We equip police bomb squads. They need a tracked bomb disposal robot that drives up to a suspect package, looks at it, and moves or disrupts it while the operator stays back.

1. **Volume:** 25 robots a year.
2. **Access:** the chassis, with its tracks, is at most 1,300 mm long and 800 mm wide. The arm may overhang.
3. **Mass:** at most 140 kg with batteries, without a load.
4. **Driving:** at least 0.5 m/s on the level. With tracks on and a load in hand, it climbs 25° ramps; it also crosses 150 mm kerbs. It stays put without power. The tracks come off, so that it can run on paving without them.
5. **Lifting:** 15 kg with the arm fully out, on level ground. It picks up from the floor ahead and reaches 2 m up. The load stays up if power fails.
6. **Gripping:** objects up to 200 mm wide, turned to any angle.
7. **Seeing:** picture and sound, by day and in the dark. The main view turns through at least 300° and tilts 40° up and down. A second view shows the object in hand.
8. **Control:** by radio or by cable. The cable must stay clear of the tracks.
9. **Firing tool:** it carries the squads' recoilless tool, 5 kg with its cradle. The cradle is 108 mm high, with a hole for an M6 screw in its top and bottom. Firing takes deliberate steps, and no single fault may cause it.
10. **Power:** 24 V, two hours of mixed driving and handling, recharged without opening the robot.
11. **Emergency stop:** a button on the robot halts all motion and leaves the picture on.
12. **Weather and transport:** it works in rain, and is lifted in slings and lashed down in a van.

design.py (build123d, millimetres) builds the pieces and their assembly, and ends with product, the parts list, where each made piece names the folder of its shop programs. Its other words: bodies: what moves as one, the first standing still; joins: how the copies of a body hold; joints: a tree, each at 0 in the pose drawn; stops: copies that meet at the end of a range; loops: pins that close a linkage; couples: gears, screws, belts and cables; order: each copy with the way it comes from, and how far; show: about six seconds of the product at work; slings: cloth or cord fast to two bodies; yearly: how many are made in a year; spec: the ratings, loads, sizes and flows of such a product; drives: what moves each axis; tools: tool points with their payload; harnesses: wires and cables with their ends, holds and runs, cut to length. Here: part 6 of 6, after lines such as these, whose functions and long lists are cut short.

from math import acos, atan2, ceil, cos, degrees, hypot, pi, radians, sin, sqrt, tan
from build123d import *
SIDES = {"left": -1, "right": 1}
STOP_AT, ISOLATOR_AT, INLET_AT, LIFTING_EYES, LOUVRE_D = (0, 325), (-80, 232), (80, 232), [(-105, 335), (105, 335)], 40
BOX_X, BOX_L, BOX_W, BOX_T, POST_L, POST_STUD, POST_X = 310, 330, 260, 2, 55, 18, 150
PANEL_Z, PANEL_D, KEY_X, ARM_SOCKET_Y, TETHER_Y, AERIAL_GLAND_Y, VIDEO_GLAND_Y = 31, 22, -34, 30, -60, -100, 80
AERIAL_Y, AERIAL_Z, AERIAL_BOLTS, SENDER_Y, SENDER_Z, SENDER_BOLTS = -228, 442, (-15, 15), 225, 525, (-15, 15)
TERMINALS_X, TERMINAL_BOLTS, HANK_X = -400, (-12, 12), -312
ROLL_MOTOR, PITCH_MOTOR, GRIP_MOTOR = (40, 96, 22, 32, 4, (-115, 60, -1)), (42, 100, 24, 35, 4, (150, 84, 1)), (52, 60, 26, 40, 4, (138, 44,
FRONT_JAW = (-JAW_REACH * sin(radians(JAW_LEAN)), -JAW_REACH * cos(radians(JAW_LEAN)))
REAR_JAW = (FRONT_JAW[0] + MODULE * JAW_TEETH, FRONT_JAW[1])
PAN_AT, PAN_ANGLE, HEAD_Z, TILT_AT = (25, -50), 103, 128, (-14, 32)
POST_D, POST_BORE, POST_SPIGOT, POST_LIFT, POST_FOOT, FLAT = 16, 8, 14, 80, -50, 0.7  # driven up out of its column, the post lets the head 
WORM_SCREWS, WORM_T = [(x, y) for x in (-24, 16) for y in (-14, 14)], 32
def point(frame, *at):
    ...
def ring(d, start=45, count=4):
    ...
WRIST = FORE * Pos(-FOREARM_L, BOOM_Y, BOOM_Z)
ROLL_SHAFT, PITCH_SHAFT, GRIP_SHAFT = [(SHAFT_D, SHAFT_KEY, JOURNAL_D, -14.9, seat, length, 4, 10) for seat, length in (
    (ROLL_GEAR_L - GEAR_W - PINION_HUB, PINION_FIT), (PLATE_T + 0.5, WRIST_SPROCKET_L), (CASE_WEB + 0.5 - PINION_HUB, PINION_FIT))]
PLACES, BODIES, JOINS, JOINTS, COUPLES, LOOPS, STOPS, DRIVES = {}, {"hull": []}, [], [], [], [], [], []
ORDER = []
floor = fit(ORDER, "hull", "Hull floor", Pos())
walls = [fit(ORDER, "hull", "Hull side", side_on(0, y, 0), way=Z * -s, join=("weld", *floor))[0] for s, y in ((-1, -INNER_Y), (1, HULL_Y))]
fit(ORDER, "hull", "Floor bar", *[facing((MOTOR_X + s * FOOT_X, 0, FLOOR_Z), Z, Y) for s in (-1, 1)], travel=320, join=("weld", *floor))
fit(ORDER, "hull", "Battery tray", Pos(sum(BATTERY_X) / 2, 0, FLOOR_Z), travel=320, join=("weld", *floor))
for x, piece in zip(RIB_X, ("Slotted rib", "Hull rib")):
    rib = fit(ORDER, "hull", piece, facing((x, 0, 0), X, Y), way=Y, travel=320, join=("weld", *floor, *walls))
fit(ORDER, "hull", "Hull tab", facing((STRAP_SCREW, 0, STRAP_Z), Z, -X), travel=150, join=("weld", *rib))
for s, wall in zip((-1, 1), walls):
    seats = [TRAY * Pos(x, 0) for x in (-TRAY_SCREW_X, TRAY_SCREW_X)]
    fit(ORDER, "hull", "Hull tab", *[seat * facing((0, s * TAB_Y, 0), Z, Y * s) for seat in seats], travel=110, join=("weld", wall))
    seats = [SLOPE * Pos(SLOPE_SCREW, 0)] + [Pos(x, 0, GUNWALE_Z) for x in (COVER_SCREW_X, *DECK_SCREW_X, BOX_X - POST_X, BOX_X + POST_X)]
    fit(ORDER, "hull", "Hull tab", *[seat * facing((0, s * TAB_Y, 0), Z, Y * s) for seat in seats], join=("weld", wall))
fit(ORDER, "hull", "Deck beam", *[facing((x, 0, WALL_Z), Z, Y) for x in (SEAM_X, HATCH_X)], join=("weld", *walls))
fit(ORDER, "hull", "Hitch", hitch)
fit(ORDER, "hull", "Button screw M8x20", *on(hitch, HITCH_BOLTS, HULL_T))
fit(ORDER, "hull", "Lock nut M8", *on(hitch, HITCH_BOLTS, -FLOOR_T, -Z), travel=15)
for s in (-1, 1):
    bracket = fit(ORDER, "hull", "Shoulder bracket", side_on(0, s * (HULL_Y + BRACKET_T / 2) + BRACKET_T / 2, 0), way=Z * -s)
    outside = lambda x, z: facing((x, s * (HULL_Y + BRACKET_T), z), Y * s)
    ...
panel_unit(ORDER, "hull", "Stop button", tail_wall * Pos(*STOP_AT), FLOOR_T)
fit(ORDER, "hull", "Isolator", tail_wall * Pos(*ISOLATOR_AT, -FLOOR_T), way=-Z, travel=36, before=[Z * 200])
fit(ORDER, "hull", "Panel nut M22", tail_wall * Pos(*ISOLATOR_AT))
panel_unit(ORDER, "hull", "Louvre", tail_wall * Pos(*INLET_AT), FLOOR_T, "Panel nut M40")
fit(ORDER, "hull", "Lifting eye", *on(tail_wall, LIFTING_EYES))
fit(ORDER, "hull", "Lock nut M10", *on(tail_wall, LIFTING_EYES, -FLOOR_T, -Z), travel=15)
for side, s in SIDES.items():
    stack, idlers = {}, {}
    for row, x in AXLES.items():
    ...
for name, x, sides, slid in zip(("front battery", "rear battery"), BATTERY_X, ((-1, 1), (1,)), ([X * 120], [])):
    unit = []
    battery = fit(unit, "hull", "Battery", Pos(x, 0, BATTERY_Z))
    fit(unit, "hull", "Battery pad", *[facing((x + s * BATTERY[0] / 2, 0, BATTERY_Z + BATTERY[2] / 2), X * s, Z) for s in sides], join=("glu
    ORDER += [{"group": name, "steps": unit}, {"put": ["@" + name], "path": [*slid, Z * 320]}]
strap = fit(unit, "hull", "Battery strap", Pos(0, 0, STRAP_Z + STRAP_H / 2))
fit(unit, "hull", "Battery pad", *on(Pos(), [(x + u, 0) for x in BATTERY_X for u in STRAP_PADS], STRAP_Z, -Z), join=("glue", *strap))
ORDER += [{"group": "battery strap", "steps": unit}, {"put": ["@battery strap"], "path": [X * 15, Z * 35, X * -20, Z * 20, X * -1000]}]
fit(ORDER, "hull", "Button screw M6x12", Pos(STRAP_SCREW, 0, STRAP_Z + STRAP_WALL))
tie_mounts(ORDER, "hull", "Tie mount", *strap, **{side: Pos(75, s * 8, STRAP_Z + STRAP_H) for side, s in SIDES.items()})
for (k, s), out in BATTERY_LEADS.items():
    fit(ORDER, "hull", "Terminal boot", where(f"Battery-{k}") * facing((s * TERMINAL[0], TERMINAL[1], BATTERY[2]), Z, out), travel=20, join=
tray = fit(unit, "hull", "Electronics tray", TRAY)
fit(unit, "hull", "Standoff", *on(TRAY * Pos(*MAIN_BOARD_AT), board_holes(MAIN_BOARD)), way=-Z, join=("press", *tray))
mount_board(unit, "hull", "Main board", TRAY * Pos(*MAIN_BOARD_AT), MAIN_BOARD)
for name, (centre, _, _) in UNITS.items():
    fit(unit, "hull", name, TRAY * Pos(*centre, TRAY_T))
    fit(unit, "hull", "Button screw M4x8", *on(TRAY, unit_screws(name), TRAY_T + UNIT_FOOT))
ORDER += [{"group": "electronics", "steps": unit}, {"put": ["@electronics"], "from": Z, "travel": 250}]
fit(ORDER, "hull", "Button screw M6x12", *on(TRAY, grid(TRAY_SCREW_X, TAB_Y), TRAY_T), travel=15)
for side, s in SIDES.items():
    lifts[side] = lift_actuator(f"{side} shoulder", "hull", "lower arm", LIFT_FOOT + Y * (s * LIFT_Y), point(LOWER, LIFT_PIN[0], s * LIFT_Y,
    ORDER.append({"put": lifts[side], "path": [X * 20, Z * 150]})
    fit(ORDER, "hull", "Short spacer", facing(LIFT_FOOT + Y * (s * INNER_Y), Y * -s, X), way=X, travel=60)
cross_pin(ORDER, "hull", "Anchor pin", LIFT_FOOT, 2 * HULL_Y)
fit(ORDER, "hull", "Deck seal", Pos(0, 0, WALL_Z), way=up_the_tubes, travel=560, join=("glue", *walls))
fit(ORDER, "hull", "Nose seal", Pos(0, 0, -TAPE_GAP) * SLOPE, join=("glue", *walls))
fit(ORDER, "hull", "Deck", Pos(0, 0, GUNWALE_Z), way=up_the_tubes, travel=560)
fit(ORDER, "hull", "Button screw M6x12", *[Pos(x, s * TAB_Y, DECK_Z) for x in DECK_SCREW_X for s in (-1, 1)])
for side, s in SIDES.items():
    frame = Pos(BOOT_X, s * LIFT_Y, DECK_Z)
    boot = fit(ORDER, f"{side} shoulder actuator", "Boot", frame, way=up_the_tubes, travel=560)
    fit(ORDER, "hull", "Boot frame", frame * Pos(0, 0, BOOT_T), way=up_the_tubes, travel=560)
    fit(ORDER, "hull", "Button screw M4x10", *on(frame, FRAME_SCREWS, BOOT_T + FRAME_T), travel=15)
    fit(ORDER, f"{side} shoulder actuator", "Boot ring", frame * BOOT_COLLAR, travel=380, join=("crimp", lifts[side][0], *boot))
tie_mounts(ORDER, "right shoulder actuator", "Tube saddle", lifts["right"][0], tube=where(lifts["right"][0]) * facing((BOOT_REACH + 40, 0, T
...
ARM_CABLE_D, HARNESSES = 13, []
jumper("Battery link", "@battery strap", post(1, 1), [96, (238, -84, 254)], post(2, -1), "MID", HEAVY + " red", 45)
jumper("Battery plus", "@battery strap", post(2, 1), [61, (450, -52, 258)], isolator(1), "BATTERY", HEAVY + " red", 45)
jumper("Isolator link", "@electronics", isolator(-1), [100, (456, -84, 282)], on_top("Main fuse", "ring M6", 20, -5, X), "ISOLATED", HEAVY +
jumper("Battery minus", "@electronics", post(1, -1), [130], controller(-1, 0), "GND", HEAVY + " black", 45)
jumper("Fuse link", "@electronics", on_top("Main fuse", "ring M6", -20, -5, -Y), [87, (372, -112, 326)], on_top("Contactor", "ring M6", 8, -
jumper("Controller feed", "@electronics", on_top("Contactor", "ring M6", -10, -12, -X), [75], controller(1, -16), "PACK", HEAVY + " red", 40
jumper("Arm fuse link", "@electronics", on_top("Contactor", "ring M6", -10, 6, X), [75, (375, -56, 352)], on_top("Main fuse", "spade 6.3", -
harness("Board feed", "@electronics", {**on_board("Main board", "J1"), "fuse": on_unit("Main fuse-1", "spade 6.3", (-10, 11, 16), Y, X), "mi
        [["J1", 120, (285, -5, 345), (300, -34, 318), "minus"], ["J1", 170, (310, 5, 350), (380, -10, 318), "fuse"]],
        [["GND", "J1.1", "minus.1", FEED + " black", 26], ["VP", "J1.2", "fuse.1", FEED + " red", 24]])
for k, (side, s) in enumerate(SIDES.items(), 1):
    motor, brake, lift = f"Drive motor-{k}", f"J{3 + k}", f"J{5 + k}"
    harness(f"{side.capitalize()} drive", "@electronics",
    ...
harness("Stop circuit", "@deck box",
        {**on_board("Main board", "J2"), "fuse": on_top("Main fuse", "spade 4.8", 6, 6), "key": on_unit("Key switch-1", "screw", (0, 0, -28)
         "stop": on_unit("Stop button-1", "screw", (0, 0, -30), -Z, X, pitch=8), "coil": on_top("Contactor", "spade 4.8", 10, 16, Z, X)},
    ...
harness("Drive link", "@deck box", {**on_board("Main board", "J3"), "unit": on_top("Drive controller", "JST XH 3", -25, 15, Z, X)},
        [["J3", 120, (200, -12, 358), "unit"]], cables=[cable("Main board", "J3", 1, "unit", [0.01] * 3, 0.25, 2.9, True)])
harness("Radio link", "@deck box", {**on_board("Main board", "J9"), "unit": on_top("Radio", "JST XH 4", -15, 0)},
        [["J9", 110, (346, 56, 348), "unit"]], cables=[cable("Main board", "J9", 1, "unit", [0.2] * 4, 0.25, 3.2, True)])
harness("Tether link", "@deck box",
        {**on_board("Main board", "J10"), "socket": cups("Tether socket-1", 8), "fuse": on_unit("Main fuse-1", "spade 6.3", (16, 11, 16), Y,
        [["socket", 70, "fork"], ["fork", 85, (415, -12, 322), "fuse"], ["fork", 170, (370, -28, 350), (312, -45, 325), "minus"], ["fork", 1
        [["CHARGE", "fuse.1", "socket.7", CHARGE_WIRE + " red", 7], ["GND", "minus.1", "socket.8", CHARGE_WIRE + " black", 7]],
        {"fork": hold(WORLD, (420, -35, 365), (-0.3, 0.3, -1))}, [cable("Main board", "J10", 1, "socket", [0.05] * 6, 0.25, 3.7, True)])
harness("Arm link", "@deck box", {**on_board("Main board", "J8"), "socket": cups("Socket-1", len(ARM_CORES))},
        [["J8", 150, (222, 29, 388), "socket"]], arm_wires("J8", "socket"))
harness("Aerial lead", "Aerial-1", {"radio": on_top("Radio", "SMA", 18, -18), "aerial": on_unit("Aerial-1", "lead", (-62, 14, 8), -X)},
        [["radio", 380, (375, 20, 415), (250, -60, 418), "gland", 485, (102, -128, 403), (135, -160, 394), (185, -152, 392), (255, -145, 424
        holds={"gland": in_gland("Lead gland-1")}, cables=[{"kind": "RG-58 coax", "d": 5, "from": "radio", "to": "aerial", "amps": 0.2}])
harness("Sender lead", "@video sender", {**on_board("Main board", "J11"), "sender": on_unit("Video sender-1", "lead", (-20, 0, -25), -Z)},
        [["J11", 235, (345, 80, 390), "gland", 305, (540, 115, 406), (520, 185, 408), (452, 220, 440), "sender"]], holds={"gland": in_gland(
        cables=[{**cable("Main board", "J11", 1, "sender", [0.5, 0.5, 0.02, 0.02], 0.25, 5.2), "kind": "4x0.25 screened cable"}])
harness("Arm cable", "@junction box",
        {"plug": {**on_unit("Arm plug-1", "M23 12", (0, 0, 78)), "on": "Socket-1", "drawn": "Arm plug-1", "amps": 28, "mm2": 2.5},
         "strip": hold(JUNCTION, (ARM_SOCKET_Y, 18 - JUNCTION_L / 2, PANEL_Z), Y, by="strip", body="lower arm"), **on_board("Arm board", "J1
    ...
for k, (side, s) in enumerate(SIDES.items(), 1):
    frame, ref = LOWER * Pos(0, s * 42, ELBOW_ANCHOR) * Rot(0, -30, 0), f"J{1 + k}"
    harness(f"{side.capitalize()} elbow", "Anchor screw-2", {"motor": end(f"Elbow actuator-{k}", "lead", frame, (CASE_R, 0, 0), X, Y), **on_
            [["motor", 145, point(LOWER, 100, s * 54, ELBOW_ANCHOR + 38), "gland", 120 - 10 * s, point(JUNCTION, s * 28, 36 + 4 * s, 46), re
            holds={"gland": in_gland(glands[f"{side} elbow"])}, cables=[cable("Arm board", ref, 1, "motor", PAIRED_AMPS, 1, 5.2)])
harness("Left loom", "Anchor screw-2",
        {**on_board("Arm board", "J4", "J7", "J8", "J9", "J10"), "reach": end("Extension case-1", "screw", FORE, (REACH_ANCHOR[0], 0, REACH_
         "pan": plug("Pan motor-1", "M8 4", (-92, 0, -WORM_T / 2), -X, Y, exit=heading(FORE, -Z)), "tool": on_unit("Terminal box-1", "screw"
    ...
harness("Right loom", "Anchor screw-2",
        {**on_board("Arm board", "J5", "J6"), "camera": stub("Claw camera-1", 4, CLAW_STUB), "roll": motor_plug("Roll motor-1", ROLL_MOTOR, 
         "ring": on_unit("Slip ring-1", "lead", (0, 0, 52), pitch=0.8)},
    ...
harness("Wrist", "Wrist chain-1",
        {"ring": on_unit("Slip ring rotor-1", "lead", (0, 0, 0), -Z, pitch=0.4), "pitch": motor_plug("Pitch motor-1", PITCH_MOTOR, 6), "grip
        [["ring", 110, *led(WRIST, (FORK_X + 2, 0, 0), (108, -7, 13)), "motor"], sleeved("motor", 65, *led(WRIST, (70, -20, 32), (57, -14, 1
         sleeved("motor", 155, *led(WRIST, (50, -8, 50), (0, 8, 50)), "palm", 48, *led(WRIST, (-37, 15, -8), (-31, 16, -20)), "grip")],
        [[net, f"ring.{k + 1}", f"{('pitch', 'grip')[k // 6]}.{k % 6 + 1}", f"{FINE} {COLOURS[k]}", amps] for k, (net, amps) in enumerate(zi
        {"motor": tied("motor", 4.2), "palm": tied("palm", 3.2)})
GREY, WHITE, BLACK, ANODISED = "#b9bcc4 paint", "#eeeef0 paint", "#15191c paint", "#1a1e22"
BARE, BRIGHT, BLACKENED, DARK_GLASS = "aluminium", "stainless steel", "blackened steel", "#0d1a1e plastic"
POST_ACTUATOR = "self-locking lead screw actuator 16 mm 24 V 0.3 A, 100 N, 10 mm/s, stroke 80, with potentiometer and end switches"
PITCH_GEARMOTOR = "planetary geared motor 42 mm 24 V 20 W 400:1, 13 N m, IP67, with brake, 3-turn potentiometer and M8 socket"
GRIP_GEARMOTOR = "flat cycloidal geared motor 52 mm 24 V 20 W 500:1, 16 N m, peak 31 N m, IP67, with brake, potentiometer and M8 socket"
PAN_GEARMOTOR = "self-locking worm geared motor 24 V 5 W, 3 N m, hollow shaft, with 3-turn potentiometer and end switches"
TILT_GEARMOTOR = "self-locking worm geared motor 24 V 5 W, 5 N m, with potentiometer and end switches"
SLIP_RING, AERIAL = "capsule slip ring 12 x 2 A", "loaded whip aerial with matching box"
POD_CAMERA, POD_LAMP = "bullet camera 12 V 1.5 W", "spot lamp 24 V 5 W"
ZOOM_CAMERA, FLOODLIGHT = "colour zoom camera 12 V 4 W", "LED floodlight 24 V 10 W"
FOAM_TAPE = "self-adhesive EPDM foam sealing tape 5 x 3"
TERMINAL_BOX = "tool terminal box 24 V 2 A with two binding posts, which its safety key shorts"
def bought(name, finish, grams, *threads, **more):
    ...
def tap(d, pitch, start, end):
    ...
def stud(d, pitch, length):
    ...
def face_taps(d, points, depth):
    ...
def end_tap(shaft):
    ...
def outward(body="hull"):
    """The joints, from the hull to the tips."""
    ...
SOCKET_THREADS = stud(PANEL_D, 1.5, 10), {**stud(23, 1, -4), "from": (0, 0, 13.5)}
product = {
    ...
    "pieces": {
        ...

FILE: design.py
        "Pitch motor shaft": bought(PITCH_GEARMOTOR, "steel", 40, end_tap(PITCH_SHAFT)),
        "Grip motor": bought(GRIP_GEARMOTOR, BLACK, 520, *face_taps(GRIP_MOTOR[4], ring(GRIP_MOTOR[3]), -9)),
        "Grip motor shaft": bought(GRIP_GEARMOTOR, "steel", 40, end_tap(GRIP_SHAFT)),
        "Pan motor": bought(PAN_GEARMOTOR, BLACK, 340, *face_taps(4, WORM_SCREWS, -9)),
        "Pan output": bought(PAN_GEARMOTOR, "steel", 60),
        "Post actuator": bought(POST_ACTUATOR, BLACK, 70),
        "Post rod": bought(POST_ACTUATOR, BLACKENED, 20),
        "Tilt motor": bought(TILT_GEARMOTOR, "steel", 340, *face_taps(4, WORM_SCREWS, -9)),
        "Tilt output": bought(TILT_GEARMOTOR, "steel", 25),
        "Slip ring": bought(SLIP_RING, "black plastic", 14),
        "Slip ring rotor": bought(SLIP_RING, "black plastic", 6),
        "Battery": bought("sealed lead-acid battery 12 V 35 Ah, size U1, M6 terminals", "dark grey plastic", 11000),
        "Terminal boot": bought("push-on insulating boot for a 16 mm post", "black rubber", 5, material="rubber"),
        "Drive controller": bought("two-channel brushed motor controller 24 V 2 x 60 A, serial input", "#27466e paint", 350),
        "Contactor": bought("DC contactor 100 A, coil 24 V 0.2 A", "black plastic", 190),
        "Main fuse": bought("bolt-down fuse block 32 V with fuses of 60 A, 30 A, 10 A and 5 A", "red plastic", 50),
        "Radio": bought("command radio modem 12 V 2 W", BARE, 140),
        "Key switch": bought("key switch 24 V 5 A, 22 mm", "chrome", 60, stud(PANEL_D, 1.5, 10)),

        "Stop button": bought("emergency stop button 24 V 5 A, 22 mm, latching, normally closed", "red plastic", 45, stud(PANEL_D, 1.5, 10)),
        "Socket": bought("circular panel socket M23 hybrid 12-way 28 A", BLACK, 45, *SOCKET_THREADS),
        "Tether socket": bought("circular panel socket M23 8-way 28 A", BLACK, 45, *SOCKET_THREADS),
        "Isolator": bought("battery isolator switch 24 V 100 A, 22 mm", "red plastic", 110, {**stud(PANEL_D, 1.5, 0), "from": (0, 0, 14)}),
        "Louvre": bought("louvred enclosure vent M40x1.5, 5.5 cm2 free", "black plastic", 8, stud(LOUVRE_D, 1.5, 10)),
        "Lifting eye": bought("eye bolt DIN 580 M10", "zinc steel", 95, stud(10, 1.5, 17)),
        "Lid catch": bought("butterfly catch 46 x 36", "zinc steel", 35),
        "Arm plug": bought("circular cable plug M23 hybrid 12-way 28 A with coupling nut", BLACK, 80, tap(23, 1, (0, 0, -9), (0, 0, 0))),
        "Dust cap": bought("screw cap for an M23 panel socket", BLACK, 12, tap(23, 1, (0, 0, -9), (0, 0, 0))),
        "Aerial": bought(AERIAL, BLACK, 330, *[tap(5, 0.8, (0, y, 0), (-12, y, 0)) for y in AERIAL_BOLTS]),
        "Aerial coil": bought(AERIAL, "#d9b45a plastic", 15),
        "Video sender": bought("video transmitter 12 V 6 W with its aerial", "#c5d0d8 paint", 450, *[tap(6, 1, (0, 0, z), (-POST_STUD - 2, 0, z)) for z in SENDER_BOLTS]),
        "Pod camera": bought(POD_CAMERA, BARE, 150, *face_taps(6, [(0, 0)], 12)),
        "Pod camera glass": bought(POD_CAMERA, DARK_GLASS, 10),
        "Pod lamp": bought(POD_LAMP, BARE, 120, *face_taps(6, [(0, 0)], 12)),
        "Pod lamp glass": bought(POD_LAMP, "clear", 10),
        "Claw camera": bought("claw camera 12 V 2 W with range finder", BLACK, 280, *face_taps(6, [(-22, 0), (22, 0)], 12)),
        "Zoom camera": bought(ZOOM_CAMERA, BARE, 300, tap(6.35, 1.27, (0, 0, 0), (0, 0, 9))),
        "Zoom camera glass": bought(ZOOM_CAMERA, DARK_GLASS, 15),
        "Microphone": bought("electret panel microphone 5 V 0.5 mA, M12", BLACK, 12, stud(12, 1.5, 10)),
        "Laser pointer": bought("aiming laser module 12 V 30 mA, M12", "#a8324a paint", 22, stud(12, 1.5, 10)),
        "Floodlight": bought(FLOODLIGHT, BLACK, 300),
        "Floodlight lens": bought(FLOODLIGHT, "#dfe8f5 plastic", 90),
        "Floodlight guard": bought(FLOODLIGHT, BLACK, 15),
        "Floodlight foot": bought(FLOODLIGHT, "zinc steel", 60, stud(10, 1.5, 12)),
        "Boot ring": bought("stepped crimp ring 32/28", BRIGHT, 13),
        "Tool lead": bought("hank of tool lead, stowed", "#e2d6bd plastic", 60),
        "Terminal box": bought(TERMINAL_BOX, WHITE, 70, *face_taps(5, [(x, 0) for x in TERMINAL_BOLTS], -12)),
        "Red terminal": bought(TERMINAL_BOX, "red plastic", 3),
        "Black terminal": bought(TERMINAL_BOX, "black plastic", 3),
        "Safety key": bought(TERMINAL_BOX, "chrome", 12),
        "Hank strap": bought("cable tie 4 x 200", "white plastic", 1, material="PA6", flexible=True),
        "Leg tie": bought("cable tie 4 x 200", "white plastic", 1, material="PA6", flexible=True),
        "Mast tie": bought("cable tie 4 x 150", "black plastic", 0.8, material="PA6", flexible=True),
        "Large cable bush": bought("ribbed push-in grommet for a 16 mm hole", "black plastic", 0.5, material="LDPE"),
        "Vent plug": bought("ribbed push-in membrane vent for a 6 mm hole", "black plastic", 0.2, material="LDPE"),
        "Rail plug": bought("ribbed end plug for tube 20 x 2", "grey plastic", 2, material="LDPE"),
        "Deck seal": bought(FOAM_TAPE + ", 2.8 m", "black rubber", 7, material="foam"),
        "Nose seal": bought(FOAM_TAPE + ", 1 m", "black rubber", 2, material="foam"),
        "Deck box seal": bought(FOAM_TAPE + ", 1.2 m", "black rubber", 3, material="foam"),
        "Well seal": bought(FOAM_TAPE + ", 2 m", "black rubber", 5, material="foam"),
        "Junction seal": bought(FOAM_TAPE + ", 0.9 m", "black rubber", 2, material="foam"),
    },
    "bodies": BODIES,
    "joins": JOINS,
    "joints": outward(),
    "stops": STOPS,
    "loops": LOOPS,
    "couples": COUPLES,
    "drives": DRIVES,
    "slings": [[f"Boot-{k}", "hull", f"{side} shoulder actuator"] for k, side in enumerate(SIDES, 1)],
    "tools": [{"on": "Jaw tip-1", "at": point(WRIST, (FRONT_JAW[0] + REAR_JAW[0]) / 2, 0, -135), "payload_kg": 15}],
    "harnesses": HARNESSES,
    "order": ORDER,
    "show": [{"move": {"left drive": -180, "right drive": -180, "camera pan": -PAN_ANGLE, "camera post": POST_LIFT, "wrist pitch": 50, "extension": 250}, "seconds": 1.7},
             {"light": True, "move": {"shoulder": -15, "elbow": -25, "grip": 55, "camera tilt": -18}, "seconds": 1.8},
             {"move": {"grip": 12}, "seconds": 0.7},
             {"move": {"shoulder": 20, "elbow": 0, "camera tilt": 0}, "seconds": 1.5},
             {"move": {"extension": 0, "claw roll": 90, "left drive": 0, "right drive": 0}, "seconds": 1.3}],
    "spec": {"grams": 140000, "volts": 24, "run_hours": 2},
}
